**Hand-over after the visit to the rehabilitation research group**

They want a powered hand exoskeleton for the right index finger and thumb. Stroke patients will use it to practise the pinch and the lateral grasp. The group builds the sets for its own trials, ten a year, and refits each one to the next patient, so adjustment matters more than looks.

**Movement**
- At least 80° of bend at every bending joint of both digits, and never driven past straight or past 90°.
- At least 35° of thumb opposition.
- Open to fully bent in 5 s at light load.

**Load**
- 0.4 kg at each fingertip, in half-hour sessions.
- Their overload test puts 0.56 N m on each powered movement and 1.12 N m on the index knuckle. Nothing may break.

**Fit**
- Index fingers up to 17 mm thick at the middle joint, with 21 to 27 mm between the middle and end joints.
- From the middle joint to the tip, nothing more than 14 mm from the index's centreline on the middle finger's side.
- Nothing hard in the palm.
- No more than 0.9 kg on the hand and arm, and 1.6 kg for the set without its cabinet.

**Their control cabinet stays.** It has four motor outputs of 6 V and 1 A, a 5 V sensor supply, a stop button, and ribbons of 34 and 40 ways.

**Safety.** If power fails in mid-grasp, the patient must be able to free both digits with the other hand, using no more than 40 N.

**Surroundings.** Indoors, on a table. Skin and sweat, and alcohol wipes between patients.

**Cost.** They hope for 9,000 euros a set in parts and labour.

**Workshop.** They have an instrument workshop with sheet cutting, lathes, plastic printers, milling machines, a sewing bench and an electronics laboratory. Their usual suppliers do casting, moulding, gear cutting, metal printing, coating, springs and circuit boards.

---

**What the loads ask**

A 0.4 kg payload weighs 3.9 N. With the index straight, it acts about 106 mm ahead of the first hinge, so the knuckle needs 3.9 × 0.106 = 0.41 N m before the links' own weight. The middle joint needs only 0.13 N m. The overload test is harder, with 0.56 N m on each powered movement and twice that on the knuckle. I size the structure for the test and the motors for the session.

**Where the motors go**

Four gearmotors weigh 160 g, and with screws, sensors and plates I estimate the drive at 0.7 kg. The hand unit, cuff and cables come to about 0.65 kg. Together they would break the 0.9 kg limit, on the hand or on the forearm. The drive therefore stands on the table and pulls through sheathed 0.6 mm steel ropes. A forearm cuff only guides the eight sheaths.

**Following knuckles that cannot be reached**

A hinge in line with the index knuckle would need room between the fingers, and its axis would shift with each patient. A curved guide around the knuckle avoids that but stands high and fits one radius. I bridge the knuckle with a 35 mm link between two hinges, on a slide. Equal 7 mm rope radii at both hinges turn the finger without pushing along it, and the slide takes up the misalignment. It travels 33 mm on a size 9 ball rail, with its carriage underneath so that it stays on the rail throughout. A small cross slide and a pivot of ±12° follow the finger sideways.

The middle and end joints can be reached from the thumb's side, so each has a one-sided hinge there. The shells then reach only 12.3 mm toward the middle finger. A clamped slide sets the middle phalanx from 20 to 28 mm.

The thumb's base has no single axis, so a fixed hinge would fight it. Two links with crossed ropes give the opposition. They push through a ball joint and a sliding rod, which leave the other directions free. The thumb's knuckle gets its own link and slide.

**Four outputs, eight ropes**

A rope only pulls, so each line needs a flexor and an extensor. The cabinet has four outputs, so each motor must work a pair. Its gear drives one gear above and one below. These turn a right-hand and a left-hand M4 screw, so one slider pulls while the other pays out. The lines serve the thumb, the opposition, the index's two outer joints and its knuckle.

Could a rope drum on the gearhead do it? At 1 A the motor gives 5.2 mN m, or 73 N mm after 14:1. On a drum of 5 mm radius that is 15 N, far too little. At the screw, about 55 N mm remain. The thread and slider take 0.42 N mm per newton, which leaves 130 N. After the sheath (0.73), the idlers (0.9) and 5 N for the other rope, 80 N reach the hand. On a 7 mm radius that is 0.56 N m. The continuous figures are 45 N and 0.315 N m.

At 10,000 rpm a slider moves 10,000 / 60 / 14 × 0.7 = 8.3 mm/s. The longest stroke, 29.2 mm, takes 3.5 s.

A thrust bearing takes each screw's pull. The two radial bearings float in their seats, so they cannot fight it. A 200 N load cell on each slider lets the cabinet hold the joints to 0.45 N m in use, and the index's knuckle, where two lines pull, to 0.55 N m.

**Letting go without power**

The screw's lead angle is about 3.6° and its friction angle nearly 7°, so it locks itself. That holds a grasp without a brake, but it would also trap the patient. All eight sheaths therefore end in one plate on two posts, held by a latch. Opening the latch lets the plate run 42 mm, and every rope goes slack. The longest stroke takes 29.2 mm of that, and a rope that has been pulled tight must lose its stretch as well. Each rope is under 1 m long. At 130 N, and with 13 kN per unit of strain, it stretches by no more than 1,000 × 130 / 13,000 = 10 mm. A run of 30 mm would leave only 0.8 mm for this. With all lines stalled the latch holds 4 × 135 = 540 N. Two greased faces at 12.8 mm radius and a 67 mm handle need 540 × 0.12 × 2 × 12.8 / 67 = 25 N.

**Stops that bear the motors**

The index knuckle's stops see both index lines. A 3 mm hardened pin at 7 mm radius takes 160 N, and a 2 mm dowel at 5.5 mm takes 204 N. Collars on the guide rods end each line's stroke. Two set screws end the thumb knuckle's bend and are adjusted to the patient.

The thumb's rod tips its guide. A ball bush next to the ball joint takes the large reaction, up to an estimated 186 N against 206 N static capacity. A plain bush ahead of it takes the smaller one.

**Materials and processes for ten sets**

The middle shell's roof is 1.3 mm thick, and two slots leave 20.2 mm of its width. Taken alone under 0.56 N m, it sees 560 / 5.7 = 98 MPa. Printed nylon would break. Aluminium would carry it but needs a coating against sweat and wipes. I use grade 2 titanium, bare.

Moulds or castings would spread their tooling over ten sets. Metal printing would still need every bore and seat machined. The cost aim therefore points to milling from bar, with corner radii to suit 3 and 4 mm cutters, and the slanted rope holes drilled in jigs.

Pulleys are turned bronze and hinge pins are tempered 420 stainless. The hand plates are powder-printed PA12, which takes the hand's curve without a tool. The drive's end plates are milled aluminium, its side bars and base are laser-cut, and its gears are hobbed acetal. Rails, bearings, screws with nuts, load cells and gearmotors are bought.

Plain steel would rust in sweat. The stop dowels, the ball bush, the idlers' bearings and all screws, nuts and washers on the hand are therefore bought in stainless steel, and the lined bushes with a bronze back. The straps, the thumb band and the cuff are webbing, which would soak up sweat if left bare. It is coated with polyurethane on the skin side, and loop is left only at the ends that close on the hooks. The dorsal pad and the liners lie on the skin too, so their foam is closed-cell.

**Ropes and wires**

The flexors that bend the digits go once round their idlers so that they cannot lift off. The sheaths slide through the cuff's comb and bow behind it, leaving slack for the slides and the wrist. No wire reaches the hand. Motors and load cells plug into one board under the drive, which meets the two ribbons. The drivers' enable loops through both, so pulling either one stops the motors.

**Building and refitting**

The hand plates and frame come first, then the index chain, the opposition links and the thumb, which slides onto its rod. The drive is built on its gear plate and closed by the sheath plate. Ropes are crimped at the sliders, threaded, and crimped at the hand. For a new patient the group sets the phalanx slide, thumb screws and collars, and retensions the ropes by hand at the anchor plate.

**Check against the brief**

The knuckles' stops that the first point asks for are not in the model that follows yet. They must be in before any patient wears a set.

- Bend of 80°, never past straight or 90°: met at the outer joints, with 0 to 90°, but missed at the knuckles. At the index's knuckle the limit rests on the drive's collars, since the two hinges' own stops together would allow 3° past straight and 122° of bend. The thumb also reaches 90°, but with its screws backed right out its two knuckle hinges could add up to 108°. Setting them is part of fitting, but a slip there must not overbend a patient, so each knuckle needs a stop that acts on both hinges together: short check ropes over the pair at equal radii, taut just short of straight and of 90°. They leave the 80° however a hand shares the bend, but room for them beside the idlers has still to be found.
- Opposition of 35°: to be tested on the wearer. The powered link turns through 40°, but how far the thumb follows depends on the hand. If it falls short of 35°, the 26 mm link must be lengthened.
- Full bend in 5 s: met by calculation, 3.5 s at light load.
- 0.4 kg at the fingertips: not shown yet. With the links' weight I estimate 0.485 N m at the straight, level index's knuckle, above the other joints' limit of 0.45 N m and the 0.315 N m that one line gives continuously. The cabinet therefore lets both index lines hold the knuckle, with 2 × 0.315 = 0.63 N m continuously, and its limit there is 0.55 N m. This presses the outer joints harder onto their straight stops. Once those joints bend, their line can add no more than the middle joint's 0.13 N m, which leaves 0.485 − 0.13 = 0.355 N m to the knuckle's own line, above its continuous figure. The screws hold that without current, but the motor's heat from moving it through a full session must be worked out, then tested, and a motor with more continuous torque fitted if it runs too hot. With a 27 mm phalanx instead of the drawn 23 mm, the straight index needs 0.485 + 3.9 × 0.004 = 0.50 N m. That is less than a tenth under its limit, so the links must be weighed to confirm the estimate. The thumb's knuckle needs up to 3.9 × 0.073 = 0.28 N m for the payload alone, so close to 0.315 N m that its links' weight must be added to the sum and a full session is to be tested. Opposition under load has no sum yet and is to be worked out and tested, since the rod's bush may take 0.1 to 0.26 of the force as drag.
- Overload: sized for it, to be tested. The ball bush has the least margin: its 186 N is above the 167 N that it is rated for in motion, and less than a tenth under its static capacity. A larger bush must go in unless a full sum of the rod's reactions leaves more room.
- Finger thickness of 17 mm: met, 19.4 mm under the liner.
- Joint spacing of 21 to 27 mm: met, 20 to 28 mm.
- 14 mm beside the middle finger: met, 12.3 mm.
- Palm: met, only soft straps cross it.
- Mass: to be weighed. I estimate 0.65 kg on the arm. The set's budget is 1,272 g, and with the release I expect about 1.5 kg, over budget and too near 1.6 kg for an estimate to settle. The pieces' masses must be added up before the first set is ordered, and the drive's end plates lightened if they come to more.
- Cabinet: met, four motors and both ribbons.
- Release under 40 N: about 25 N by calculation, to be tested. The plate's 42 mm cover the longest stroke and 10 mm of stretch, with 2.8 mm to spare.
- Sweat and wiping: to be tested. Bare titanium, stainless steel and bronze serve it, and so do the webbing's coated skin side and the closed-cell foam. The thumb rod is chromed only outside, so its steel bore would rust. It must be sealed, or the rod bought in stainless steel. Nothing is sealed, so the hand unit is wiped, never soaked.
- 9,000 euros: not costed. Four like drive lines, bought slides and no moulds serve it, but parts and hours must be priced before the first set is ordered.

design.py (build123d, millimetres) builds the pieces and their assembly, and ends with product, the parts list, where each made piece names the folder of its shop programs. Its other words: bodies: what moves as one, the first standing still; joins: how the copies of a body hold; joints: a tree, each at 0 in the pose drawn; stops: copies that meet at the end of a range; couples: gears, screws, belts and cables; cables: drawn only; order: each copy with the way it comes from, and how far; show: about six seconds of the product at work; stands: false if it is held, hung or bolted down; mounted: what a wall, door or bench holds; bends: pressed aside as the other moves; yearly: how many are made in a year; spec: the ratings, loads, sizes and flows of such a product; drives: what moves each axis; tools: tool points with their payload. Part 1 of 5:

FILE: design.py
"""HX hand exoskeleton: index finger and thumb of a right hand, moved by sheathed tendons from a remote drive block."""
import math
from collections import namedtuple

from build123d import *


# X runs toward the elbow, Y toward the little finger, Z out of the back of the hand.
# An outline is a list of corners (u, v, radius); a belt is a list of circles (u, v, radius), anticlockwise, hollow where the radius is negative.
X, Y, Z = Vector(1, 0, 0), Vector(0, 1, 0), Vector(0, 0, 1)
FAR = 120
PITCH = {1.6: 0.35, 2: 0.4, 2.5: 0.45, 3: 0.5, 4: 0.7, 5: 0.8}
CLEAR = {1.6: 1.8, 2: 2.2, 2.5: 2.7, 3: 3.4, 4: 4.5}
SUNK_HEAD = {2: (4.5, 1.24, 1.3), 2.5: (5.6, 1.55, 1.5), 3: (6.7, 1.85, 2)}  # ISO 10642: diameter, height and key
POCKET_R, SLOT_R = 2.1, 1.6  # inside corners, for 4 and 3 mm cutters
RUN, PRESS, BOND, LOOSE, SIDE_PLAY, LEAD_IN = 0.03, 0.04, 0.02, 0.1, 0.2, 0.3  # BOND: the play of a seat for retaining compound

# kind: drill, ream, bore, tap, flat (flat-bottomed), point (it ends in the drill's cone) or mouth (the far chamfer of a bore); sink: the diameter of the chamfer or countersink at its mouth
Bore = namedtuple("Bore", "kind at along d depth sink blind", defaults=(0, False))


def reamed(at, along, d, depth, blind=False):
    return Bore("ream", at, along, d, depth, d + 2 * LEAD_IN, blind)


def turned(u, v, angle):
    """The point (u, v), turned anticlockwise about the origin."""
    c, s = math.cos(math.radians(angle)), math.sin(math.radians(angle))
    return u * c - v * s, u * s + v * c


# ---- Pose and link lengths
HAND_Z = 77.8
LINK_L, LINK_ANGLE = 35, 16
PROX_L, PROX_RISE, MCP_ANGLE = 38, 17.5, 10
MIDDLE_L, PIP_ANGLE, DIP_ANGLE = 23, 34, 17
ROOT_AT, ROOT_YAW = (41.5, -38.5, -2), 22
ARM_L, ARM_ANGLE = 26, 27.5
DROP_L, DROP_ANGLE, STACK_ANGLE = 25, 9, -4.5
SWIVEL_X, BALL_DROP = -11.5, 20
ROD_YAW, ROD_PITCH, ROD_ROLL = 7, -11, 71
BALL_X, ROD_RISE = 7, 13.5
THUMB_LINK_L, THUMB_PROX_L, THUMB_PROX_DROP, IP_ANGLE = 36, 22, 17.5, 20

# Hinges on one pair of tendons have no fixed ratio: they share its travel as the wearer's digit makes them, and the couples give a usual share
FLEXION, THUMB_MCP_ANGLE, OPPOSITION_RANGE = 90, 10, (-10, 30)
LINK_SHARE, THUMB_LINK_SHARE, DIP_SHARE, IP_SHARE = 0.4, 0.6, 0.5, 1
LINK_RANGE, THUMB_LINK_FLEXION = (-6, 55), 48  # what the links take of a knuckle's full bend on the wearer


def bent(angle, share=0):
    """From straight to fully bent, for a hinge that is drawn at an angle and may share the bend with a link."""
    return [round((end - angle) / (1 + share), 1) for end in (0, FLEXION)]


MCP_RANGE, THUMB_MCP_RANGE = bent(MCP_ANGLE, LINK_SHARE), bent(THUMB_MCP_ANGLE, THUMB_LINK_SHARE)
THUMB_LINK_RANGE = (round(THUMB_LINK_SHARE * THUMB_MCP_RANGE[0], 2), THUMB_LINK_FLEXION)

# ---- Hinges, pulleys and tendons
PIN_D, BUSH_D, BUSH_L = 4, 5.5, 3
PIN_HEAD_D, PIN_HEAD_H, PIN_SLOT, PIN_THREAD, PIN_THREAD_L = 7.5, 2, 1, 2.5, 5.5
TENDON_D, SHEATH_D, SEAT_D, SEAT_L, EXIT_D = 0.6, 1.6, 1.7, 4, 0.9
PULLEY_R, END_PULLEY_R = 7, 4.6
PULLEY_D, PULLEY_W, RING_D, RING_H, RECESS_D = 16, 5, 11, 0.5, 8
NARROW_D, NARROW_W = 15.2, 3.6
# Grooves by their middle and width, the extensor's first, but the flexor's first on the end pulleys. A flexor goes once round its idlers, so its two strands lie side by side and have room to walk.
IDLER_GROOVES, FIXED_GROOVES, NARROW_GROOVES, END_GROOVES, ELBOW_GROOVES = [(1.4, 1.2), (3.5, 1.8)], [(1.4, 0.9), (3.6, 0.9)], [(1.8, 2.6)], [(1, 1.2), (2.6, 1.2)], [(1.8, 0.9)]
WIDE_STRANDS, NARROW_STRANDS = (1.4, 3.15, 3.85), (0.85, 2.1, 2.8)
MIDDLE_GROOVES, MIDDLE_STRANDS = [(1.8, 2.8)], (1.45, 0.8, 2.15, 2.8)  # at the PIP the extensor goes once round too, or it would lift off when the finger is straight
END_PULLEY_D, END_HUB_D, FIXED_HUB_D, ELBOW_PULLEY_D = 11, 8, 7, 20
IDLER_BEARING = (4, 9, 4, 5.6)  # 684: bore, outside, width, inner ring
SHELL_Y, WALL_Y, EAR_Y, SEAT_Y, SEAT_BOSS_D = 12.3, 9.8, 9.5, 13.3, 5.5
HINGE_Y, HINGE_BOSS_D = 12.5, 7  # face of the one-sided hinges
OUTER_EAR_Y, END_EAR_BOSS_D, END_EAR_Y, END_PRESS = (16.3, 18.3), 10.5, 19.3, 0.03
BUSH_5 = (5, 7, 5)  # bore, outside and length
SLEEVE_D, SLEEVE_FLANGE_D, SLEEVE_FLANGE_H, SLEEVE_RECESS_D, SLEEVE_RECESS_L = 6, 9, 0.8, 4.8, 3.2
# Each end sleeve stands in a pilot seat of its wall, and a countersunk screw from inside draws it tight with 4 mm of thread in the steel sleeve.
SLEEVE_SEAT, SLEEVE_BOSS_D = 0.6, 8


def sleeve_seat(x, z, wall):
    return [Bore("flat", (x, -HINGE_Y, z), Y, SLEEVE_D, SLEEVE_SEAT, blind=True), Bore("drill", (x, -wall, z), -Y, CLEAR[PIN_THREAD], HINGE_Y - wall, SUNK_HEAD[PIN_THREAD][0])]


# Ropes end in sleeves that are swaged round; the sizes are those after swaging: bore, outside and length.
LONG_CRIMP, SHORT_CRIMP, BALL_STOP_D = (0.6, 1.8, 7), (0.6, 1.8, 5), 2.4
# On a fixed pulley each rope stays in its groove up to a sleeve that lies in a tangent seat: the angle of the seat's floor, and the rope's sense of wrap.
ELBOW_TO_ROOT = -ARM_ANGLE - STACK_ANGLE
FIXED_ANCHORS, ELBOW_ANCHORS = [(150, 1), (195, -1)], [(ELBOW_TO_ROOT + sum(OPPOSITION_RANGE) / 2 + s * 125, s) for s in (-1, 1)]
HOOD = [(3, -8.7), (9, -8.7), (11, -8.3), (11, 8.3), (9, 8.7), (3, 8.7)]
HOOD_BACK, HOOD_R, HOOD_Y, HOOD_ANGLE = 11, 8.5, 18.3, 20
HOOD_SEATS = [(SEAT_Y + WIDE_STRANDS[0], PULLEY_R), (SEAT_Y + WIDE_STRANDS[1], -PULLEY_R)]
LINER = (11, 8, 1)

# ---- Ball slides: rail width, height and waist; carriage width, length, top and gap
# Standard short carriages: size 9 has two M3 x 3 threads 15 apart across its rail, size 5 two M2 x 1.5 threads 8 apart. The rails are bought cut and drilled to order.
BIG_SLIDE, SMALL_SLIDE = (9, 6.5, 7.4, 20, 21.5, 10, 2), (5, 3.7, 4.2, 12, 16, 6, 1.5)
BIG_CAPS, BIG_THREAD, BIG_HOLE_Y, SMALL_CAPS, SMALL_THREAD, SMALL_HOLE_Y, STOP_HEAD_R = 5, (3, 3), 7.5, 3, (2, 1.5), 4, 2
# The finger's carriage runs under its rail, behind the knuckle pin, so that it is wholly on the rail from straight to 90 degrees
RAIL_Z, RAIL_X, PIVOT_X, CARRIAGE_X, FINGER_TRAVEL = 7.2, (-21.5, 36.5), 27.3, 21, (-29, 4)
RAIL_TOP = RAIL_Z + BIG_SLIDE[1]
CARRIAGE_Z, CARRIAGE_FRONT = RAIL_TOP - BIG_SLIDE[5], CARRIAGE_X - BIG_SLIDE[4] / 2
DOWEL, RAIL_STOP_OUT = (2, 6), 2
RAIL_STOP_X = CARRIAGE_FRONT + FINGER_TRAVEL[0] - DOWEL[0] / 2
COVER_X, COVER_Y, COVER_Z, COVER_NOSE, COVER_PAD, COVER_GAP = (-13, 17), 10, (9.2, 17.2), 4, (5.6, 0.4), 0.3
COVER_HOLE_X, COVER_HOLE_Y = (-5, 4, 12.5), 8
COVER_LIP, COVER_SEAM_X, COVER_SEAM_DEPTH = (1, 0.5), 8.2, 0.3  # the seam is a shallow flute
COVER_HOLES = [Bore("tap", (x, s * COVER_HOLE_Y, COVER_Z[1]), -Z, 2, 3.5, blind=True) for x in COVER_HOLE_X for s in (-1, 1)]
CROSS_X, CROSS_Z, CROSS_RAIL_Y, CROSS_TRAVEL, CROSS_SPARE_Y = 46, 7, (-14, 32), (-2, 8), 29
CROSS_SCREW_Y = (CROSS_TRAVEL[0] - SMALL_SLIDE[4] / 2 - STOP_HEAD_R, CROSS_TRAVEL[1] + SMALL_SLIDE[4] / 2 + STOP_HEAD_R)
SPREAD = 12

# ---- Knuckle block
BLOCK_Y, BLOCK_BACK, TAB_T, TAB_Y, FORK_Y = 12.3, 16.5, 2.2, 5.6, 7.2
TAIL_X, TAIL_T, BLOCK_FORK_X, BLOCK_POCKET_X = 26.5, 3.5, 9.2, 13
BLOCK_SIDE = [(-12, 8.9), (-12, 5.6), (-6, 5.6, 2.1), (-6, -5.5, 5), (BLOCK_BACK - 1.5, -5.5, 2), (BLOCK_BACK, CARRIAGE_Z - TAIL_T, 2.1), (TAIL_X, CARRIAGE_Z - TAIL_T), (TAIL_X, CARRIAGE_Z), (BLOCK_BACK, CARRIAGE_Z, 2.1),
              (BLOCK_BACK, COVER_Z[1] + TAB_T), (1.5, COVER_Z[1] + TAB_T), (1.5, COVER_Z[1]), (11.5, COVER_Z[1], 1.6), (11.5, 12.3, 1.6), (7, 12.3), (-2, 8.9, 4)]
TUNNEL_Y = BIG_SLIDE[3] / 2 + 1  # room for the round corners beside the carriage


def sheath_seats(sense, angle):
    """Two sheath seats in the hood on one side, each in line with the groove of its own tendon."""
    along, holes = Vector(*turned(-1, 0, angle)), []
    for y, w in HOOD_SEATS:
        x, z = turned(HOOD_BACK, w, angle)
        holes += [Bore("drill", (x, sense * y, z), (along.X, 0, along.Y), d, depth, blind=d == SEAT_D) for d, depth in ((SEAT_D, SEAT_L), (EXIT_D, HOOD_BACK - 3))]
    return holes


BLOCK_HOLES = [reamed((0, -SEAT_Y, 0), Y, PIN_D, 2 * SEAT_Y), *sheath_seats(-1, HOOD_ANGLE), *sheath_seats(1, HOOD_ANGLE),
               *(Bore("drill", (x, s * COVER_HOLE_Y, COVER_Z[1] + TAB_T), -Z, CLEAR[2], TAB_T) for x in COVER_HOLE_X[1:] for s in (-1, 1)),
               *(Bore("drill", (CARRIAGE_X, s * BIG_HOLE_Y, CARRIAGE_Z - TAIL_T), Z, CLEAR[3], TAIL_T, SUNK_HEAD[3][0]) for s in (-1, 1))]

# ---- Knuckle link
BOSS_R, LINK_Y, LINK_BOSS_D = 4.5, FORK_Y - SIDE_PLAY, 8
LINK_SIDE = [(0, 0, BOSS_R), (-LINK_L, 0, BOSS_R), (-27, -1.7, -3.2), (-8, -1.7, -3.2)]
FENCE_X = (-27, -8.5)
FENCE_SECTION = [(-13, 4), (-13, 2.8), (-11.8, 2.8), (-11.8, -6.8), (-13, -6.8), (-13, -8), (-10.5, -8), (-10.5, 1.5), (12.5, 1.5), (12.5, 7), (11, 7), (11, 3), (6, 3), (6, 4)]
# The knuckle's stops bear both lines' 1.12 N m. A hardened pin that lies in both ears of the proximal shell runs between two toes across the link's whole width, with 160 N;
# a dowel through the link's tail runs in an arc slot of each cheek of the block, with 205 N.
STOP_PIN, STOP_PIN_R, STOP_PIN_ANGLE, TOE_L, TOE_R = (3, 24), 7, 215, 7.7, 0.5
TAIL_DOWEL, TAIL_STOP_R, TAIL_ANGLE, LINK_TAIL_R = (2, 24), 5.5, -36, 2.3
TAIL_AT = turned(TAIL_STOP_R, 0, TAIL_ANGLE - LINK_ANGLE)


def link_toe(end, s):
    """Its flat meets the pin at that end of the MCP's range, and its body lies to the side s."""
    angle = STOP_PIN_ANGLE + MCP_ANGLE - LINK_ANGLE + end + s * math.degrees(math.asin(STOP_PIN[0] / 2 / STOP_PIN_R))
    return [(x - LINK_L, z, r) for u, v, r in ((0, BOSS_R, 0), (3, BOSS_R - 1, 0), (TOE_L, 2, 1), (TOE_L, 0, TOE_R), (0, 0, 0))[::-s] for x, z in [turned(u, s * v, angle)]]


LINK_TOES = [link_toe(end, s) for end, s in zip(MCP_RANGE, (-1, 1))]
LINK_HOLES = [reamed((0, -LINK_Y, 0), Y, BUSH_D, 2 * LINK_Y), reamed((-LINK_L, SIDE_PLAY - EAR_Y, 0), Y, BUSH_D, 2 * (EAR_Y - SIDE_PLAY)), Bore("ream", (TAIL_AT[0], -LINK_Y, TAIL_AT[1]), Y, TAIL_DOWEL[0] + BOND, 2 * LINK_Y)]

# ---- Index shells; each has its origin on the PIP or the DIP axis
EDGE_R, SHELL_TOP, PROX_CROWN, HEEL_Z, HEEL_T = 2, 11.2, 9.6, 12.2, 1.4  # a finger of 19.4 mm passes under the liner
PROX_SIDE = [(0, SHELL_TOP, 0), (-2.2, 8.6, -2.2), (0, 0, 6), (7.5, -8.5, -2.5), (10, -HEEL_Z, 0), (16.5, -HEEL_Z, 0), (30, -3, -13.5), (PROX_L, PROX_RISE, 6), (6, SHELL_TOP + 30, -30)]
PROX_CHANNEL = [(-WALL_Y, HEEL_T - HEEL_Z, 6.5), (2, HEEL_T - HEEL_Z), (2, -14), (15, -14), (15, 5.5), (WALL_Y, 5.5), (WALL_Y, PROX_CROWN, 4), (-WALL_Y, PROX_CROWN, 6)]
PROX_HEEL = [(-15, -14), (-3, -14), (-3, -HEEL_Z), (-SHELL_Y, -HEEL_Z, 8), (-SHELL_Y, -3), (-15, -3)]
PROX_FORK_X, PROX_FORK_R, WAIST_AT, WAIST_R = 24.5, 8.5, (14, 10.9), 60
STOP_PIN_X, STOP_PIN_Z = turned(STOP_PIN_R, 0, STOP_PIN_ANGLE)
MIDDLE_PIN_SEAT = 0.8


def ear_window(x, y, z, radius, along, angle):
    (u, v), (du, dv) = turned(radius, along, angle), turned(-1, 0, angle)
    return Bore("point", (x + u, y, z + v), (du, 0, dv), 1.4, 1, blind=True)


PROX_HOLES = [Bore("ream", (PROX_L + STOP_PIN_X, SHELL_Y, PROX_RISE + STOP_PIN_Z), -Y, STOP_PIN[0] + BOND, 2 * SHELL_Y),
              Bore("ream", (PROX_L, -EAR_Y, PROX_RISE), -Y, PIN_D, SEAT_Y - EAR_Y), reamed((PROX_L, -SEAT_Y, PROX_RISE), Y, PIN_D, 2 * LEAD_IN)._replace(kind="mouth"),
              reamed((PROX_L, SHELL_Y, PROX_RISE), -Y, FIXED_HUB_D, SHELL_Y - EAR_Y),
              Bore("flat", (0, -HINGE_Y, 0), Y, BUSH_5[0], MIDDLE_PIN_SEAT, blind=True), Bore("drill", (0, -WALL_Y, 0), -Y, CLEAR[2.5], HINGE_Y - WALL_Y, SUNK_HEAD[2.5][0]),
              ear_window(PROX_L, -10.6, PROX_RISE, 6, 0, 125)]

SLIDE_TOP, SLIDE_CROWN, MIDDLE_FRONT, MIDDLE_FAR_Y = 9.9, 8.4, -21.5, 11.3
MIDDLE_SIDE = [(0, 0, 7.4), (2.2, 9.8, -2.2), (0, SHELL_TOP, 0), (MIDDLE_FRONT, SHELL_TOP, 0), (MIDDLE_FRONT, 8.6, 0), (-13.6, 7, -1.6), (-10, -5.4, 2)]
MIDDLE_PLAN = [(9, -OUTER_EAR_Y[1]), (9, MIDDLE_FAR_Y), (MIDDLE_FRONT, MIDDLE_FAR_Y, 1), (MIDDLE_FRONT, -HINGE_Y - 1, 1), (-13.5, -OUTER_EAR_Y[1], 4)]
MIDDLE_SHOULDER = [(-19, 9.2), (-15.5, 9.9, 4), (-14, SHELL_TOP), (-14, 13), (-19, 13)]
MIDDLE_POCKET = [(-8, -9), (9, -9), (9, 8.9), (-8, 8.9, 3.2)]  # the extensor passes under its roof when the finger is straight
PEG, PEG_Y = (-9.5, -8.6, 1.4), (-14.5, -8.5)  # it meets the proximal shell at full flexion
MIDDLE_BOSS_D, MIDDLE_BOSS_Y, RIB_L, RIB_H = 10, OUTER_EAR_Y[0] + BUSH_5[2], 1.5, 0.8
BAR, BAR_X, BAR_Y, BAR_PITCH, BAR_SCREW, ADJUST = (15.5, 3.8, 2.5), -12.3, 9, 4, 1.6, (-5, 3)  # the slots set the phalanx from 20 to 28
BAR_SCREW_X, BAR_SINK_D, BAR_SINK_L, BAR_SLOT_W = (BAR_X - BAR_PITCH / 2, BAR_X + BAR_PITCH / 2), 2.5, 0.8, CLEAR[BAR_SCREW]
TENDON_GUIDES = [Bore("drill", (-13, y, z), X, 1.6, 6) for y, z in ((-14, 6), (-15, -6))]  # extensor and flexor pass straight through, with 0.3 mm or more all round
MIDDLE_HOLES = [reamed((0, -MIDDLE_BOSS_Y, 0), Y, *BUSH_5[1:]), *TENDON_GUIDES]
BAR_HOLES = [Bore(kind, ((k - 1.5) * BAR_PITCH, 0, BAR[2]), -Z, d, depth, blind=kind == "flat") for k in range(4) for kind, d, depth in (("drill", BAR_SLOT_W, BAR[2]), ("flat", BAR_SINK_D, BAR_SINK_L))]

END_BOSS_R, SLIDE_BACK = 5.5, -7
SLIDE_SIDE = [(-MIDDLE_L, SLIDE_TOP, 0), (-MIDDLE_L - 1.6, 7.4, -1.6), (-MIDDLE_L, 0, END_BOSS_R), (-12.5, -3.8, 3), (-7.5, 3, -2), (SLIDE_BACK, 5, 0), (SLIDE_BACK, SLIDE_TOP, 0)]
SLIDE_CHANNEL = [(-WALL_Y, -8), (14, -8), (14, 5.8), (9.8, 5.8), (9.8, SLIDE_CROWN, 2.2), (-WALL_Y, SLIDE_CROWN, 4.5)]
SLIDE_HOLES = [*sleeve_seat(-MIDDLE_L, 0, WALL_Y), *(Bore("tap", (x, s * BAR_Y, SLIDE_TOP), -Z, BAR_SCREW, 5) for x in BAR_SCREW_X for s in (-1, 1))]

DISTAL_TOP, DISTAL_CROWN, DISTAL_EAR_R, DISTAL_SLOT_X, DISTAL_SLOT_Y = 9.6, 8.1, 5.8, -6.2, -6
DISTAL_SIDE = [(0, DISTAL_TOP + 1, 0), (-18, DISTAL_TOP + 1, 0), (-15, 3.5, 3), (-11, -7.5, 1.5), (-8.5, -8, 1), (-5.9, -7, -1.6), (0, 0, DISTAL_EAR_R), (1.6, 7.6, -1.6)]
DISTAL_SECTION = [(11, DISTAL_TOP, 3), (-11, DISTAL_TOP, 9), (-OUTER_EAR_Y[1], 6, 1), (-OUTER_EAR_Y[1], -6, 1), (-11, -9, 5), (0, -9, 0.6), (0, -7.7, 0.6), (-9.5, -7.7, 3.2), (-9.5, DISTAL_CROWN, 5),
                  (9.5, DISTAL_CROWN, 2.1), (9.5, 5.9), (11, 5.9)]
DISTAL_PLAN = [(7, -19), (7, -13), (-1.5, -13, 1.6), (-2.5, 3, 6), (0, 7), (0, 8.3), (-3, 12), (-15, 12), (-15.5, 3, 12), (-18, -6, 3), (-17, -13, 3), (-5, -19)]
DISTAL_SPURS = [[(*turned(4, 0, angle), 1.6), (*turned(7.2, 0, angle), 0.5)] for angle in (-20, -65)]
# Each rope leaves its end pulley on a tangent that it never unwinds past, and runs straight through a hole of its own to its stop.
# angle: where it leaves; sense: its way round the pulley, 1 for an extensor; reach: from there to its stop's seat
Anchor = namedtuple("Anchor", "angle sense reach")
DISTAL_ANCHORS, ANCHOR_SEAT_L, BALL_SINK_D = [Anchor(174, -1, 7.8), Anchor(98, 1, 12.5)], 6.5, 3.8
END_EAR_HOLE = reamed((0, -END_EAR_Y, 0), Y, END_HUB_D, END_EAR_Y - OUTER_EAR_Y[0])


def on_tangent(anchor, reach):
    """A point on a rope's way from its end pulley, and the rope's direction."""
    (x, z), (dx, dz) = turned(END_PULLEY_R, anchor.sense * reach, anchor.angle), turned(0, anchor.sense, anchor.angle)
    return Vector(x, END_GROOVES[anchor.sense > 0][0] - OUTER_EAR_Y[0], z), Vector(dx, 0, dz)


def rope_hole(anchor, sink=0):
    place, along = on_tangent(anchor, anchor.reach)
    return Bore("drill", place, -along, EXIT_D, anchor.reach - 3, sink)


def crimp_seat(anchor):
    place, along = on_tangent(anchor, anchor.reach + ANCHOR_SEAT_L)
    return Bore("point", place, -along, SHORT_CRIMP[1] + LOOSE, ANCHOR_SEAT_L, blind=True)


DISTAL_HOLES = [END_EAR_HOLE, rope_hole(DISTAL_ANCHORS[0], BALL_SINK_D), crimp_seat(DISTAL_ANCHORS[1]), rope_hole(DISTAL_ANCHORS[1])]

# ---- Spread clevis
# The rail hangs from the ear on a stud, between the flange of a polymer bush and a thrust washer, which a thick steel washer backs over its whole face.
# Both lines together put 1.12 N m on it: 145 N on one side of each polymer face, at 14 MPa.
SPREAD_BUSH, SPREAD_FLANGE, SPREAD_WASHER, SPREAD_BACKING, SPREAD_THREAD, SPREAD_THREAD_L, SPREAD_PLAY = (4, 5.5, 3), (9.5, 0.75), (4, 9, 0.6), (3.2, 9, 1), 3, (4, 4.2), 0.06
CLEVIS_BACK, CLEVIS_Y, CLEVIS_EAR_T, CLEVIS_EAR_R = CROSS_X - SMALL_SLIDE[5], 6, 2.5, PIVOT_X - COVER_X[1] - FINGER_TRAVEL[1]
CLEVIS_WALL = PIVOT_X + turned(RAIL_X[1] - PIVOT_X, -BIG_SLIDE[0] / 2, SPREAD)[0]  # the rail's end meets it at full spread
CLEVIS_EAR_Z = RAIL_TOP + SPREAD_PLAY + SPREAD_FLANGE[1]
CLEVIS_Z = (CROSS_Z - SMALL_HOLE_Y - 3, CLEVIS_EAR_Z + CLEVIS_EAR_T)
CLEVIS_PLAN = [(CLEVIS_BACK, -CLEVIS_Y, 0), (CLEVIS_BACK, CLEVIS_Y, 0), (PIVOT_X, 0, CLEVIS_EAR_R)]
CLEVIS_HOLES = [reamed((PIVOT_X, 0, CLEVIS_EAR_Z), Z, SPREAD_BUSH[1], CLEVIS_EAR_T), *(Bore("drill", (CLEVIS_WALL, 0, CROSS_Z + s * SMALL_HOLE_Y), X, CLEAR[2], CLEVIS_BACK - CLEVIS_WALL, SUNK_HEAD[2][0]) for s in (-1, 1))]

# ---- Dorsal plates, pad and straps, on a plane that falls toward the little finger
PLATE_AT, PLATE_SLOPE = (0, 31, -3.5), 15
ARCH_Y, ARCH_R, ARCH_ANGLE, ARCH_L = 24, 25, 25, 22
PLATE_T, KNUCKLE_PLATE_T, PAD_T, STRAP_T = 2.5, 3, 3, 1.5
PLATE_UNDER = -PLATE_T - KNUCKLE_PLATE_T
DORSAL_PLAN = [(-19, 0, 2), (52, 0, 2), (57, 42, 4), (18, 42, 6), (7, 20, 10), (-11, 11, 6)]
DORSAL_STEP_X, PLATE_SLOT_L = 14, 6
KNUCKLE_PLAN = [(-24, 0, 1), (11, 0, 1), (11, 42, 2), (3, 42, 4), (-18, 9, 8)]
PAD_PLAN = [(-21, 1, 2), (51, 1, 2), (55, 38, 6), (4, 38, 6), (-17, 9, 6)]
PLATE_SCREWS, TONGUE_SCREWS = [(-10, 4), (1, 9)], [(x, y) for x in (36, 43) for y in (3, 15)]
INSERT_D, INSERT_L, TONGUE_INSERT_L = 3.5, 3, 5
SEWING_D, SEWING_HOLES = 1.6, [(x, 12) for x in range(12, 30, 4)]


def on_arch(length):
    y, z = turned(length, 0, -ARCH_ANGLE)
    return ARCH_Y + y, z


ARCH = [(0, 0), (ARCH_Y, 0, ARCH_R), on_arch(ARCH_L)]
# One end of each strap is fixed, and the other closes on hook tape. Straps, thumb band and cuff are coated with polyurethane on the skin side, and loop is left only at the ends that close. The pad and all liners are closed-cell foam.
HOOK_T, HOOK_PATCH, HOOK_TAPE, HOOK_TAPE_X = 1, 20, [(18, 0), (ARCH_Y, 0, ARCH_R), on_arch(17)], (18, 53)
STRAP_Z = PLATE_UNDER - PAD_T - STRAP_T
PALM_STRAP = [(16, STRAP_Z), (-6, STRAP_Z, 14), (-18, -23, 14), (-43, -29, 10), (-37, -53, 12), (60, -40, 14), (*on_arch(34), 10), (ARCH_Y, 0, ARCH_R), (10, 0, 10), (-1, 19)]
PALM_STRAP_PLAN = [(-29, -60), (-4, -60), (-2, -28, 10), (31, 0, 20), (32, 70), (9, 70), (3, 12, 20), (-29, -33, 10)]
PALM_STRAP_SIDE = [(-32, -33), (-13, -50, 5), (-13, -60), (40, -60), (40, 18), (29, 18, 2), (12, 9, 10), (2, 2, 6), (-32, 2)]
BASE_STRAP_AT, BASE_STRAP_YAW, BASE_STRAP_SLOPE = (26, -12, -7), 12, 29
BASE_STRAP = [(10, 0), (1, 0, 10), (-39, -40 * math.tan(math.radians(BASE_STRAP_SLOPE)))]
BASE_STRAP_PLAN = [(-13, 9, 2), (-16, -8, 20), (-21, -29, 2), (2, -25, 20), (23, -18, 3), (13, 9, 2)]


def on_plate(y, z):
    """A point across the hand, as seen from the sloping plate."""
    return turned(y - PLATE_AT[1], z - PLATE_AT[2], PLATE_SLOPE)


# The wrist strap holds the frame down against the thumb's reaction. It runs from under the frame round the wrist, behind the thumb, to the dorsal plate
WRIST_STRAP_Z, WRIST_STRAP_W, WRIST_STRAP_FRONTS = BASE_STRAP_AT[2] - STRAP_T, 20, (30, 56, 66, 34, 34, 34, 34)
WRIST_STRAP = [on_plate(25, WRIST_STRAP_Z), (*on_plate(-4, WRIST_STRAP_Z), 8), (*on_plate(1, -56), 16), (60, -40, 14), (*on_arch(34), 10), (ARCH_Y, 0, ARCH_R), (HOOK_TAPE[0][0], 0)]
# Its end is cut square, and a steel bar with two screws through the webbing clamps it along the frame's rear edge, so that its 95 N never peel the bond
STRAP_CLAMP, STRAP_CLAMP_AT, STRAP_SCREW_Y = (9, 16, 1.5), (44.5, 16), 4
STRAP_TAB, STRAP_SCREWS = ((WRIST_STRAP_FRONTS[0], WRIST_STRAP_FRONTS[0] + WRIST_STRAP_W), (7, 25)), [(STRAP_CLAMP_AT[0], STRAP_CLAMP_AT[1] + s * STRAP_SCREW_Y) for s in (-1, 1)]
STRAP_CLAMP_HOLES = [Bore("drill", (0, s * STRAP_SCREW_Y, 0), Z, CLEAR[2], STRAP_CLAMP[2], SUNK_HEAD[2][0]) for s in (-1, 1)]

# ---- Dorsal frame
FRAME_Z, FRAME_WALL_T, FRAME_WALL_TOP, FRAME_FAR_Y, TONGUE_ROOT_Y = (-7, -1.5), 3.5, 11, 23, 30
FRAME_BACK = CROSS_X + FRAME_WALL_T
FRAME_PLAN = [(24.5, -14, 1), (36, -21), (46, -22), (FRAME_BACK, -14), (FRAME_BACK, TONGUE_ROOT_Y), (33, TONGUE_ROOT_Y), (33, 26, 3.2), (24.5, 20, 4)]
FRAME_POCKET, FRAME_POCKET_Z = [(27.5, -10, 3.2), (42, -10, 3.2), (42, 19, 3.2), (27.5, 19, 3.2)], -5
# The peak of opposition, 3.4 N m about X, pulls 115 N on each screw of the tongue's loaded row and bends the tongue with 75 MPa.
TONGUE_X, TONGUE_L, TONGUE_T, TONGUE_CREST_Y = (33, FRAME_BACK), 17.8, 4, -6
TONGUE_TOP = PLATE_AT[2] + turned(TONGUE_CREST_Y, TONGUE_T, -PLATE_SLOPE)[1]
TONGUE = [on_plate(FRAME_FAR_Y, FRAME_Z[0]), (0, 0), (TONGUE_L, 0), (TONGUE_L, TONGUE_T), (TONGUE_CREST_Y, TONGUE_T), on_plate(FRAME_FAR_Y, TONGUE_TOP)]
FLANK_FRONT, FLANK_HOLE = Vector(*FRAME_PLAN[0][:2]), (8.8, -4.5)  # along the flank, and height
FLANK = (Vector(*FRAME_PLAN[1]) - FLANK_FRONT).normalized()
SOCKET_X, SOCKET_Y, SOCKET_Z = (1.5, 17), (12, 20.5), (-9.5, 11.5)  # about the first opposition hinge
STUB_X, STUB_Z, STUB_D, STUB_L, STUB_FLAT, STUB_SCREW_Y = 9.2, 0, 7, 6, 3, 15.7

# ---- Opposition chain; X lies along its hinges
CHEEK_T, ARM_PLATE_T, ARM_GAP = 3, 4, NARROW_W + 2 * SIDE_PLAY
ARM_X = CHEEK_T + SIDE_PLAY
ARM_W = 2 * ARM_PLATE_T + ARM_GAP
ARM_MID = ARM_X + ARM_W / 2
BRACKET_W = 2 * ARM_MID
BRACKET_TOP, BRACKET_SLOT = 15, 9
BRACKET_SIDE = [(SOCKET_Y[0], -10, 0), (SOCKET_Y[0], 11.2, 0), (9.8, BRACKET_TOP, 0), (5, BRACKET_TOP, 0), (-2.5, 10.5, 0), (-4.6, 9.4, -2.1), (0, 0, 8)]
FERRULE_D, FERRULE_L, FERRULE_SEAT, FERRULE_TILT = 2.8, 8, 2, 60
FERRULES = [((ARM_MID - 1, PULLEY_R, BRACKET_TOP), (0, 0, -1)), ((ARM_MID + 1, 10.9, 13.1), (0, *turned(0, -1, -FERRULE_TILT)))]
ROOT_PIN_SINK = 1.6
BRACKET_HOLES = [Bore("ream", (0, 0, 0), X, PIN_D, BRACKET_W), Bore("flat", (0, 0, 0), X, PIN_HEAD_D + 0.5, ROOT_PIN_SINK, blind=True),
                 *(hole for at, along in FERRULES for hole in (Bore("point", at, along, FERRULE_D, FERRULE_SEAT, blind=True), Bore("drill", at, along, 1.2, 10)))]
ARM_SIDE = [(0, 0, 5), (-16, 11, -6), (-ARM_L, 0, 7), (-16, -11, -6)]
# Stops: a dowel in the link's tail runs in an arc slot of the rear cheek, and one across its fork in a notch of the elbow pulley.
ROOT_STOP_R, ARM_TAIL_R, ELBOW_STOP_R, LONG_DOWEL, STOP_SLOT_W = 5.6, 2.3, 9, (2, 10), 2.1
ARM_WEB, ARM_WINDOW_D = 4, 3.7
BIG_BUSH = (6, 8, 4)
ARM_HOLES = [reamed((ARM_X, 0, 0), X, BUSH_D, ARM_W), reamed((ARM_X, -ARM_L, 0), X, BIG_BUSH[1], ARM_PLATE_T), Bore("ream", (ARM_X, -ARM_L, 0), X, BUSH_D, ARM_W),
             Bore("drill", (ARM_MID, (ARM_WEB - ARM_L) / 2 + SLOT_R, 0), -Y, ARM_WINDOW_D, ARM_WEB + 2 * SLOT_R),
             Bore("ream", (ARM_X + ARM_W, ROOT_STOP_R, 0), -X, DOWEL[0] + BOND, ARM_PLATE_T), Bore("ream", (ARM_X + ARM_W, ELBOW_STOP_R - ARM_L, 0), -X, LONG_DOWEL[0] + BOND, ARM_W)]
DROP_X, DROP_T, COLLAR_D, ELBOW_THREAD, ELBOW_THREAD_L = -4.3, 3, 12, 5, 5.5
DROP_SQUARE, PULLEY_SQUARE = (5.5, 7.2), (4.5, 5.8)  # the elbow shaft's squares, across flats and across corners
DROP_PILOT_D, PULLEY_PILOT_D = 5.6, 4.6  # for the square broaches
DROP_END, DROP_NECK = [(-7.5, -7.5, 2), (7.5, -7.5, 2), (7.5, 4, 3), (0, 13), (-7.5, 4, 3)], 5.5
BLOCK_SCREW_Y, PIVOT_BLOCK_X, PIVOT_BLOCK_Z = 5.5, -16.5, (-4.5, 3.5)
PIVOT_BLOCK_FACE = [(-7.5, PIVOT_BLOCK_Z[0], 1.5), (7.5, PIVOT_BLOCK_Z[0], 1.5), (7.5, PIVOT_BLOCK_Z[1], 3), (-7.5, PIVOT_BLOCK_Z[1], 3)]
PIVOT_BUSH = (5, 7, 8)
DROP_EYE = turned(0, DROP_L, DROP_ANGLE - STACK_ANGLE)
DROP_HOLES = [Bore("drill", (DROP_X + DROP_T, *DROP_EYE), -X, DROP_PILOT_D, DROP_T), *(Bore("drill", (DROP_X + DROP_T, s * BLOCK_SCREW_Y, -1), -X, CLEAR[2], DROP_T) for s in (-1, 1))]
PIVOT_BLOCK_HOLES = [reamed((SWIVEL_X, 0, PIVOT_BLOCK_Z[1]), -Z, PIVOT_BUSH[1], PIVOT_BUSH[2]), *(Bore(kind, (DROP_X, s * BLOCK_SCREW_Y, -1), -X, d, depth, blind=kind == "tap") for s in (-1, 1) for kind, d, depth in (("drill", 1.6, DROP_X - PIVOT_BLOCK_X), ("tap", 2, 6)))]
SWIVEL, SWIVEL_Z, SWIVEL_THREAD, SWIVEL_THREAD_L, SHANK_L, SWIVEL_NECK = (10, 14), (-12.5, -5.8), 4, 5.5, 8, (8, -4.6)
SWIVEL_RANGE = math.degrees(math.atan2(SWIVEL[1], SWIVEL[0]) - math.acos(2 * (DROP_X - SWIVEL_X) / math.hypot(*SWIVEL)))  # its corners meet the link
SWIVEL_HOLES = [Bore("tap", (0, 0, SWIVEL_Z[0]), Z, SWIVEL_THREAD, SHANK_L + 0.5, blind=True), Bore("tap", (-SWIVEL[0] / 2, 0, SWIVEL_Z[0] + 2.5), X, 2.5, (SWIVEL[0] - SWIVEL_THREAD) / 2 + 0.6)]
ROD_END, ROD_END_R, SOCKET_W, BALL_D, BALL_FRONT = (7, 14), 3, 4, 11, 4.4
ROD_D, ROD_BORE, ROD_X, ROD_LEAD_IN = 5, 2.5, (-63, 4), 0.8
ROD_HOLES = [Bore("tap", (0, 0, ROD_X[1] - ROD_X[0]), -Z, 3, 7)]

# ---- Thumb link, about the first thumb hinge
ROD_BLOCK_X, ROD_BLOCK, ROD_BLOCK_R, ROD_BLOCK_HOLE, ROD_RECESS = (-26.5, -5.5), 13, 1, 4.7, (10, 0.8)
# The rod runs in a linear ball bush, which takes the heavy reaction next to the ball: 96 to 186 N over the travel at the peak's 44 N, of the 206 N that it bears.
# A PTFE-lined bush 13.8 mm ahead of it keeps the tipping moment off its balls, and only its smaller reaction drags: 0.1 to 0.26 of the force at a friction of 0.08.
BALL_BUSH, BALL_BUSH_EDGE, BALL_BUSH_BACK, ROD_BUSH_X = (ROD_D, 10, 15), 0.5, -1.9, ROD_BLOCK_X[0] + ROD_RECESS[1]
BALL_BUSH_X = BALL_BUSH_BACK - BALL_BUSH[2]
THUMB_WEB_Y, THUMB_PIN_Y = 5.8, 11.5
THUMB_LUG_Y, THUMB_CROSSBAR_X, THUMB_NOSE_Z = (-9.3, 7.8), -5.5, -6
# When the thumb is straight, a toe on the link meets the proximal shell, and a toe on the yoke meets the link.
THUMB_TOE_R = 1.5
THUMB_TOE_AT, YOKE_TOE_AT = turned(-5.5, THUMB_NOSE_Z + THUMB_TOE_R, THUMB_MCP_RANGE[0]), turned(THUMB_CROSSBAR_X + THUMB_TOE_R, BOSS_R, THUMB_LINK_SHARE * THUMB_MCP_RANGE[0])
# Two M2 set screws with a locking patch end the thumb knuckle's bend, with 90 N at most. One in the proximal shell meets a spur under the link, and one in a lug of the link meets an apron of the yoke.
# They are drawn backed off; turned in for each wearer, they end the bend anywhere from 90 down to 40 degrees
STOP_SCREW_D, STOP_SCREW_L, STOP_THREAD_L = 2, (10, 6), 5
SHELL_SCREW_TIP, LINK_SCREW_TIP = (0.5, -3.6, -7.8), (-1.7, -11.25, -6.2)
SPUR_Y, STOP_LUG_X, STOP_LUG_Z = (-4.6, -0.6), (-6, -2), -8.2
THUMB_SPUR = [(x - THUMB_LINK_L, z, r) for u, v, r in ((SHELL_SCREW_TIP[0], -3, 0), (SHELL_SCREW_TIP[0], -10.5, 0.5), (3, -10.5, 1), (8, -6, 0), (4, -1, 0)) for x, z in [turned(u, v, THUMB_MCP_RANGE[1])]]
STOP_LUG = [(STOP_LUG_X[0], 0), (STOP_LUG_X[0], STOP_LUG_Z, 0.5), (STOP_LUG_X[1], STOP_LUG_Z, 0.5), (STOP_LUG_X[1], 0)]
YOKE_APRON = [(*turned(LINK_SCREW_TIP[0], z, THUMB_LINK_FLEXION), r) for z, r in ((-4.6, 0), (-8.5, 0.5))] + [(9, -4.7), (9, -2), (4.2, -2)]
THUMB_WEB = [(-THUMB_LINK_L, 0, BOSS_R), (THUMB_TOE_AT[0] - THUMB_LINK_L, THUMB_TOE_AT[1], THUMB_TOE_R), (-THUMB_LINK_L, 0, BOSS_R), (-27, -7.2, -6), (-14, -1.5, -4), (-9, -1, 0), (ROD_BLOCK_X[1], -1, 0), (ROD_BLOCK_X[1], 8, 0), (ROD_BLOCK_X[0], 8, 0), (ROD_BLOCK_X[0] - 2.6, 5.6, -2.6)]
THUMB_ARM = [(0, 0, 3.5), (-9, 3.5, 0), (-9, -1.8, 0), (THUMB_CROSSBAR_X, -1.8, 0)]
NUT_TRAP, NUT_TRAP_X, NUT_TRAP_L = 2.2, -23, 1
THUMB_LINK_HOLES = [reamed((0, -SEAT_Y, 0), Y, PIN_D, SEAT_Y + THUMB_PIN_Y), reamed((-THUMB_LINK_L, -THUMB_WEB_Y, 0), Y, BUSH_D, 2 * THUMB_WEB_Y),
                    Bore("flat", (ROD_BLOCK_X[0], 0, ROD_RISE), X, *ROD_RECESS, blind=True), Bore("ream", (ROD_BLOCK_X[1], 0, ROD_RISE), -X, BUSH_5[1], ROD_BLOCK_X[1] - ROD_BLOCK_X[0]),
                    reamed((ROD_BUSH_X, 0, ROD_RISE), X, BUSH_5[1], 2 * LEAD_IN)._replace(kind="mouth"),
                    Bore("bore", (ROD_BLOCK_X[1], 0, ROD_RISE), -X, BALL_BUSH[1] + BOND, ROD_BLOCK_X[1] - BALL_BUSH_X, BALL_BUSH[1] + 2 * LEAD_IN, True),
                    Bore("tap", (STOP_LUG_X[1], *LINK_SCREW_TIP[1:]), -X, STOP_SCREW_D, STOP_LUG_X[1] - STOP_LUG_X[0]),
                    *(Bore("drill", (ROD_BLOCK_X[0], y, ROD_RISE + z), X, 1.4, 2, blind=True) for y in (-ROD_BLOCK_HOLE, ROD_BLOCK_HOLE) for z in (-ROD_BLOCK_HOLE, ROD_BLOCK_HOLE))]

# ---- Thumb yoke and saddle
YOKE_Z, YOKE_X, YOKE_Y, YOKE_BACK = (-4.7, -2), (4.2, 26), 13, ((13, 17), 1.5)
YOKE_LUG = [(0, 0, BOSS_R), (*YOKE_TOE_AT, THUMB_TOE_R), (0, 0, BOSS_R), (YOKE_X[0], YOKE_Z[0], 0), (9, YOKE_Z[0], 0), (9, YOKE_Z[1], 0), (6.7, YOKE_Z[1] + POCKET_R, -POCKET_R)]
THUMB_CARRIAGE_X, THUMB_RAIL_Y, THUMB_RAIL_X, THUMB_TRAVEL = 22, 6.8, (-15, 39), (-4.5, 25)  # the travel takes the wearer's knuckle from straight to 90 degrees
THUMB_SCREW_X = (THUMB_CARRIAGE_X - SMALL_SLIDE[4] / 2 - THUMB_TRAVEL[1] - STOP_HEAD_R, THUMB_CARRIAGE_X + SMALL_SLIDE[4] / 2 - THUMB_TRAVEL[0] + STOP_HEAD_R)
YOKE_SCREWS = [(THUMB_CARRIAGE_X, s * THUMB_RAIL_Y + t * SMALL_HOLE_Y) for s in (-1, 1) for t in (-1, 1)]
YOKE_HOLES = [reamed((0, THUMB_LUG_Y[1], 0), -Y, BUSH_D, THUMB_LUG_Y[1] - THUMB_LUG_Y[0]), *sheath_seats(-1, 0), *(Bore("drill", (x, y, YOKE_Z[0]), Z, CLEAR[2], YOKE_Z[1] - YOKE_Z[0]) for x, y in YOKE_SCREWS)]
SADDLE_X, SADDLE_TOP, SADDLE_Y, SADDLE_WALL, SADDLE_T, SADDLE_LOW, SADDLE_LIP = (-18, THUMB_RAIL_X[1]), YOKE_Z[0] - SMALL_SLIDE[5], 14.5, 1.3, 2.4, -26, -18
SADDLE_INSIDE = [(SADDLE_Y - SADDLE_WALL, SADDLE_LIP), (SADDLE_Y - SADDLE_WALL, SADDLE_TOP - SADDLE_T, 4.5), (SADDLE_WALL - SADDLE_Y, SADDLE_TOP - SADDLE_T, 3.5), (SADDLE_WALL - SADDLE_Y, SADDLE_LOW)]
SADDLE_SECTION = [(-SADDLE_Y, SADDLE_LOW), (-SADDLE_Y, SADDLE_TOP, 4), (SADDLE_Y, SADDLE_TOP, 2), (SADDLE_Y, SADDLE_LIP), *SADDLE_INSIDE][::-1]
SADDLE_SIDE = [(SADDLE_X[0], 0), (SADDLE_X[0], SADDLE_LOW, 4), (17, SADDLE_LOW, 6), (27, SADDLE_TOP - 4.5, 6), (SADDLE_X[1], SADDLE_TOP - 4.5, 1), (SADDLE_X[1], 0)]
SADDLE_HOLES = [Bore("tap", (x, s * THUMB_RAIL_Y, SADDLE_TOP), -Z, 2, 3.5) for x in THUMB_SCREW_X for s in (-1, 1)]
SADDLE_LINER, SADDLE_LINER_X, SADDLE_LINER_T = [*SADDLE_INSIDE[:2], (-9, SADDLE_TOP - SADDLE_T)], (-14, 20), 1.5
BAND_AT, BAND_TILT, BAND_W, BAND_T = (-13, 0, -10), 22, 20, 1
BAND = [(-SADDLE_Y, -4), (-SADDLE_Y, -35, 13.5), (SADDLE_Y, -35, 13.5), (SADDLE_Y, 0)]

# ---- Thumb shells, about the second thumb hinge and the IP axis
THUMB_EAR_R, THUMB_PLATE_Y, THUMB_WALL_Y, THUMB_CROWN, THUMB_EDGE_R = 5.5, 13.3, 10, -11, 1.5
THUMB_PROX_SIDE = [(0, 0, THUMB_EAR_R), (-18, -9.5, 2), (-24.3, -9.9, -2.1), (-THUMB_PROX_L, -THUMB_PROX_DROP, END_BOSS_R), (-8.5, -26.7, -3), (-5.5, -35.5, 0), (3, -35.5, 0), (23, -20, -20)]
THUMB_PLATE_CUT = [(8, -6), (4, -6), (-3, -16, 1), (-30, -12), (-30, -30), (8, -30)]
THUMB_PROX_CHANNEL = [(-THUMB_WALL_Y, -34, 5), (3.5, -34, 3.2), (5.5, -29), (6.9, -29.6), (4.5, -35.5, 4.5), (-SHELL_Y, -35.5, 6), (-SHELL_Y, -26), (-15, -26), (-15, -38), (16, -38), (16, -20), (THUMB_WALL_Y + 1, -20), (THUMB_WALL_Y + 1, THUMB_CROWN, 4), (-THUMB_WALL_Y, THUMB_CROWN, 5)]
THUMB_SCOOP = [(-30, -9, 3.2), (-30, 9, 3.2), (-9, 9, 6), (-9, -9, 6)]
THUMB_SCOOP_Z, THUMB_NOSE_X, THUMB_WEB_BACK, THUMB_NOTCH = -9, -5.3, 0, (-24, 9)
# When the IP is straight, the square end of the distal shell's roof lies flat on a toe of the wall beside the end pulley, clear of the extensor
IP_STOP_X, IP_TOE_ROOT_X = -2.4, -21.3
IP_TOE_X = IP_STOP_X - THUMB_PROX_L
IP_TOE = [THUMB_PROX_SIDE[1], (IP_TOE_ROOT_X, THUMB_SCOOP_Z + POCKET_R, -POCKET_R), (IP_TOE_X, THUMB_SCOOP_Z, 0), (IP_TOE_X - POCKET_R, -THUMB_PROX_DROP - DISTAL_SLOT_X, -POCKET_R), THUMB_PROX_SIDE[3]]
THUMB_PROX_HOLES = [reamed((0, -SEAT_Y, 0), Y, PIN_D, SEAT_Y + THUMB_PIN_Y), Bore("flat", (0, THUMB_PLATE_Y, 0), -Y, 7, THUMB_PLATE_Y - THUMB_PIN_Y, blind=True),
                    *sleeve_seat(-THUMB_PROX_L, -THUMB_PROX_DROP, THUMB_WALL_Y), ear_window(0, -9.5, 0, THUMB_EAR_R, 3, 128),
                    Bore("tap", (THUMB_WEB_BACK, *SHELL_SCREW_TIP[1:]), -X, STOP_SCREW_D, STOP_THREAD_L),
                    Bore("drill", (THUMB_SCOOP[2][0] - 1, *SHELL_SCREW_TIP[1:]), X, CLEAR[STOP_SCREW_D], THUMB_WEB_BACK - STOP_THREAD_L - THUMB_SCOOP[2][0] + 1, blind=True)]
TIP_TOP, TIP_CROWN = 8.5, 7
TIP_SIDE = [(-1.6, TIP_TOP + 1, 0), (-24, TIP_TOP + 1, 0), (-24, 4, 0), (-16, -13.5, 2), (-8, -13.5, 2), (-4.9, -7, -1.6), (0, 0, DISTAL_EAR_R), (0.5, 8, -2.1)]

TIP_SECTION = [(10.5, TIP_TOP - 2), (8.5, TIP_TOP), (-9.5, TIP_TOP, 8), (-OUTER_EAR_Y[1], 6, 1), (-OUTER_EAR_Y[1], -6, 1), (-12, -9, 3.2), (-11, -15, 5), (3.5, -15, 4.5), (6.3, -9.5), (5, -8.9), (2.6, -13.6, 3.2), (-9.7, -13.6, 4), (-9.7, TIP_CROWN, 5),
               (9.2, TIP_CROWN, 1.6), (9.2, 5.2), (10.5, 5.2)]
TIP_PLAN = [(7, -19), (7, -OUTER_EAR_Y[0]), (IP_STOP_X, -OUTER_EAR_Y[0]), (IP_STOP_X, -9.8), (-9, -9, 4), (-9, 1, 5), (-4, 6, 2), (-4, 11), (-23, 11), (-19, -11.2), (-12.5, -11.2, 2.1), (-9, -19)]
TIP_ANCHORS = [Anchor(213, -1, 7.3), Anchor(134, 1, 6.5)]
TIP_HOLES = [END_EAR_HOLE, *map(crimp_seat, TIP_ANCHORS), *map(rope_hole, TIP_ANCHORS), Bore("drill", (-14, 7.2, TIP_TOP), -Z, 1.2, TIP_TOP - TIP_CROWN + 0.3)]

# ---- Drive block, about the outer face of its sheath plate
# It stands on the table beside the forearm, on the thumb's side, where the wearer's free hand reaches its release.
DRIVE_AT, DRIVE_YAW = (300, -272), -90
LANES = [(k - 1.5) * 19 for k in range(4)]
MODULE, TEETH, GEAR_W, GEAR_HUB_D, GEAR_HUB_L, BACKLASH, MOTOR_TURN = 0.8, 20, 5, 13, 5, 0.1, 30
SCREW_Z, TENDON_Z, GUIDE_AT, GUIDE_D = MODULE * TEETH, 8.5, (7, 6), 3
LEAD, LEAD_SCREW_D, JOURNAL_D, SHAFT_FLAT, GEAR_RATIO = 0.7, 4, 3, 1.2, 14
END_PLATE_T, PLATE_SPAN, END_PLATE_Y, END_PLATE_TOP, FOOT_Z, FOOT_Y = 6, 56, 41, 29, -40, 33
END_PLATE = [(-END_PLATE_Y, FOOT_Z), (-FOOT_Y, FOOT_Z), (-FOOT_Y, -END_PLATE_TOP, 3.2), (FOOT_Y, -END_PLATE_TOP, 3.2), (FOOT_Y, FOOT_Z), (END_PLATE_Y, FOOT_Z), (END_PLATE_Y, END_PLATE_TOP, 3), (-END_PLATE_Y, END_PLATE_TOP, 3)]
GEAR_PLATE_X = END_PLATE_T + PLATE_SPAN
DRIVE_L = GEAR_PLATE_X + END_PLATE_T
GEAR_X = DRIVE_L + 1
SCREW_BEARING, JOURNAL_K5 = (3, 10, 4, 5.2), 0.004  # 623
THRUST_BEARING, THRUST_RING, THRUST_SEAT = (3, 8, 3.5), 1, 0.5  # F3-8M; it takes the tendon's pull, and floats sideways in its seat
THRUST_X = END_PLATE_T - THRUST_SEAT
# Only the thrust bearing locates a screw. The outer rings of both 623 slide in their seats, and a wave washer behind the rear one keeps the screw on its thrust bearing with 4 to 12 N, while the plates' spacing strays by 0.2 either way.
PRELOAD_WASHER, PRELOAD_H, PRELOAD_FREE, FRONT_FLOAT = (7.6, 9.8, 0.12), 0.8, 1.2, 0.4
GEARHEAD, MOTOR, ENCODER, MOTOR_SEAT, MOTOR_SCREW_Y, MOTOR_PILOT = (14, 21), (13, 31), (13, 9), 3, 5, (5.5, 1)
NUT_D, NUT_FLANGE, SLIDER_L, MID_STROKE = 7, (9, 2), 12, 30


def stroke(*hinges):
    """A flexor's travel from straight to fully bent, over hinges given by their pulley's radius and their angle as drawn."""
    return [round(sum(r * math.radians(end - angle) for r, angle in hinges), 1) for end in (0, FLEXION)]


# Lanes: thumb, opposition, PIP and DIP (whose tendons also pass the knuckle), MCP
STROKES = [stroke((PULLEY_R, THUMB_MCP_ANGLE), (END_PULLEY_R, IP_ANGLE)), [round(2 * PULLEY_R * math.radians(angle), 1) for angle in OPPOSITION_RANGE],
           stroke((PULLEY_R, MCP_ANGLE), (PULLEY_R, PIP_ANGLE), (END_PULLEY_R, DIP_ANGLE)), stroke((PULLEY_R, MCP_ANGLE))]
SLIDER_X = [MID_STROKE - s * sum(ends) / 2 for ends in STROKES for s in (1, -1)]
# Two collars on each upper guide rod end their line's travel both ways. They are drawn at the full stroke, and are moved in to suit each wearer's range.
COLLAR, COLLAR_SCREW = (GUIDE_D, 8, 5), 3
COLLAR_X = [(x + low - COLLAR[2], x + high + SLIDER_L) for x, (low, high) in zip(SLIDER_X[0::2], STROKES)]
COLLAR_HOLES = [Bore("tap", (COLLAR[1] / 2, 0, COLLAR[2] / 2), -X, COLLAR_SCREW, COLLAR[1] / 2)]
SLIDER_FACE = [(0, 0, 5), (*GUIDE_AT, 3.2), (3.8, 9.2, 0), (3.8, 13, 0), (-3.8, 13, 0), (-3.8, 5, 0)]
SLIDER_LUG_L, SLIDER_STEP_Z, LOAD_CELL, CELL_SPIGOT, MAGNET, MAGNET_SEAT = 5, 4.8, (7, 4), (2.4, 2), (3, 5), 2
SLIDER_HOLES = [reamed((0, 0, 0), X, NUT_D, SLIDER_L), reamed((0, *GUIDE_AT), X, GUIDE_D + 0.05, SLIDER_L), Bore("drill", (0, 0, TENDON_Z), X, 1, SLIDER_LUG_L),
                Bore("flat", (SLIDER_LUG_L, 0, TENDON_Z), -X, CELL_SPIGOT[0] + LOOSE, CELL_SPIGOT[1] + LOOSE, blind=True), Bore("flat", (SLIDER_LUG_L / 2, 0, 13), -Z, MAGNET[0] + 0.05, MAGNET_SEAT, blind=True)]
TENDON_WAY_D = 3
SIDE_BAR_H, SIDE_BAR_T, SIDE_SCREW_Z, SIDE_SLOT = 28, 3, 9.5, (48, 6, 6.5)
# Each guide rod is shut in between blind seats in both end plates, so that a slider which runs into a collar cannot push it out.
FOOT_SCREW_Y, GUIDE_SEAT, GUIDE_FLOAT = 37, 4, 0.3
GUIDE_L = PLATE_SPAN + 2 * GUIDE_SEAT
GUARD_T, GUARD_R, GUARD_FRONT, GUARD_BACK, GUARD_TOP, GUARD_LOW, GUARD_RELIEF, GUARD_SCREW_X = 1, 1.5, 0, 82, 34, -27, 1, (14, 54)
GUARD_Y = END_PLATE_Y + SIDE_BAR_T
SCREW_AXES = [(y, s) for y in LANES for s in (1, -1)]


def end_plate_holes(face, inward):
    """The threads that both end plates have in their edges."""
    middle = face + inward.X * END_PLATE_T / 2
    return [*(Bore("tap", (middle, s * END_PLATE_Y, z), -s * Y, 3, 6, blind=True) for s in (-1, 1) for z in (-SIDE_SCREW_Z, SIDE_SCREW_Z)),
            *(Bore("tap", (middle, s * FOOT_SCREW_Y, FOOT_Z), Z, 3, 6.5, blind=True) for s in (-1, 1))]


def bearing_seats(face, room):
    """A seat for each lead screw's bearing, with room behind it."""
    return [hole for y, s in SCREW_AXES for hole in (Bore("drill", (face, y, s * SCREW_Z), X, JOURNAL_D + 1, END_PLATE_T),
                                                     Bore("bore", (face, y, s * SCREW_Z), X, SCREW_BEARING[1] + BOND, SCREW_BEARING[2] + room, SCREW_BEARING[1] + 2 * LEAD_IN, True))]


# Release: the screws lock themselves, so all eight sheaths end in one anchor plate that slides on two posts, and a latch holds it in their grooves.
# Pinching the latch's handle up to the plate's horn lets the plate run back, which slackens every tendon by more than the longest stroke, 29.2 mm, and the 10 mm that a tight rope can stretch. With all four lines stalled, 540 N on the greased jaws, it takes 25 N.
RELEASE_TRAVEL, LATCH_SWING, LATCH_PLAY = 42, 10, 0.2
POST_Z, POST_D, POST_CORE_D, POST_FOOT, POST_COLLAR, POST_SPIGOT, POST_THREAD, POST_THREAD_L = 12, 10, 7, 26, (14, 3), (6, 2), 4, 10
LATCH_T, LATCH_L, LATCH_JAW, LATCH_WAIST, LATCH_GRIP_W, LATCH_TIP_Z = 3, 75, (11, 16), 6.2, 8, 4
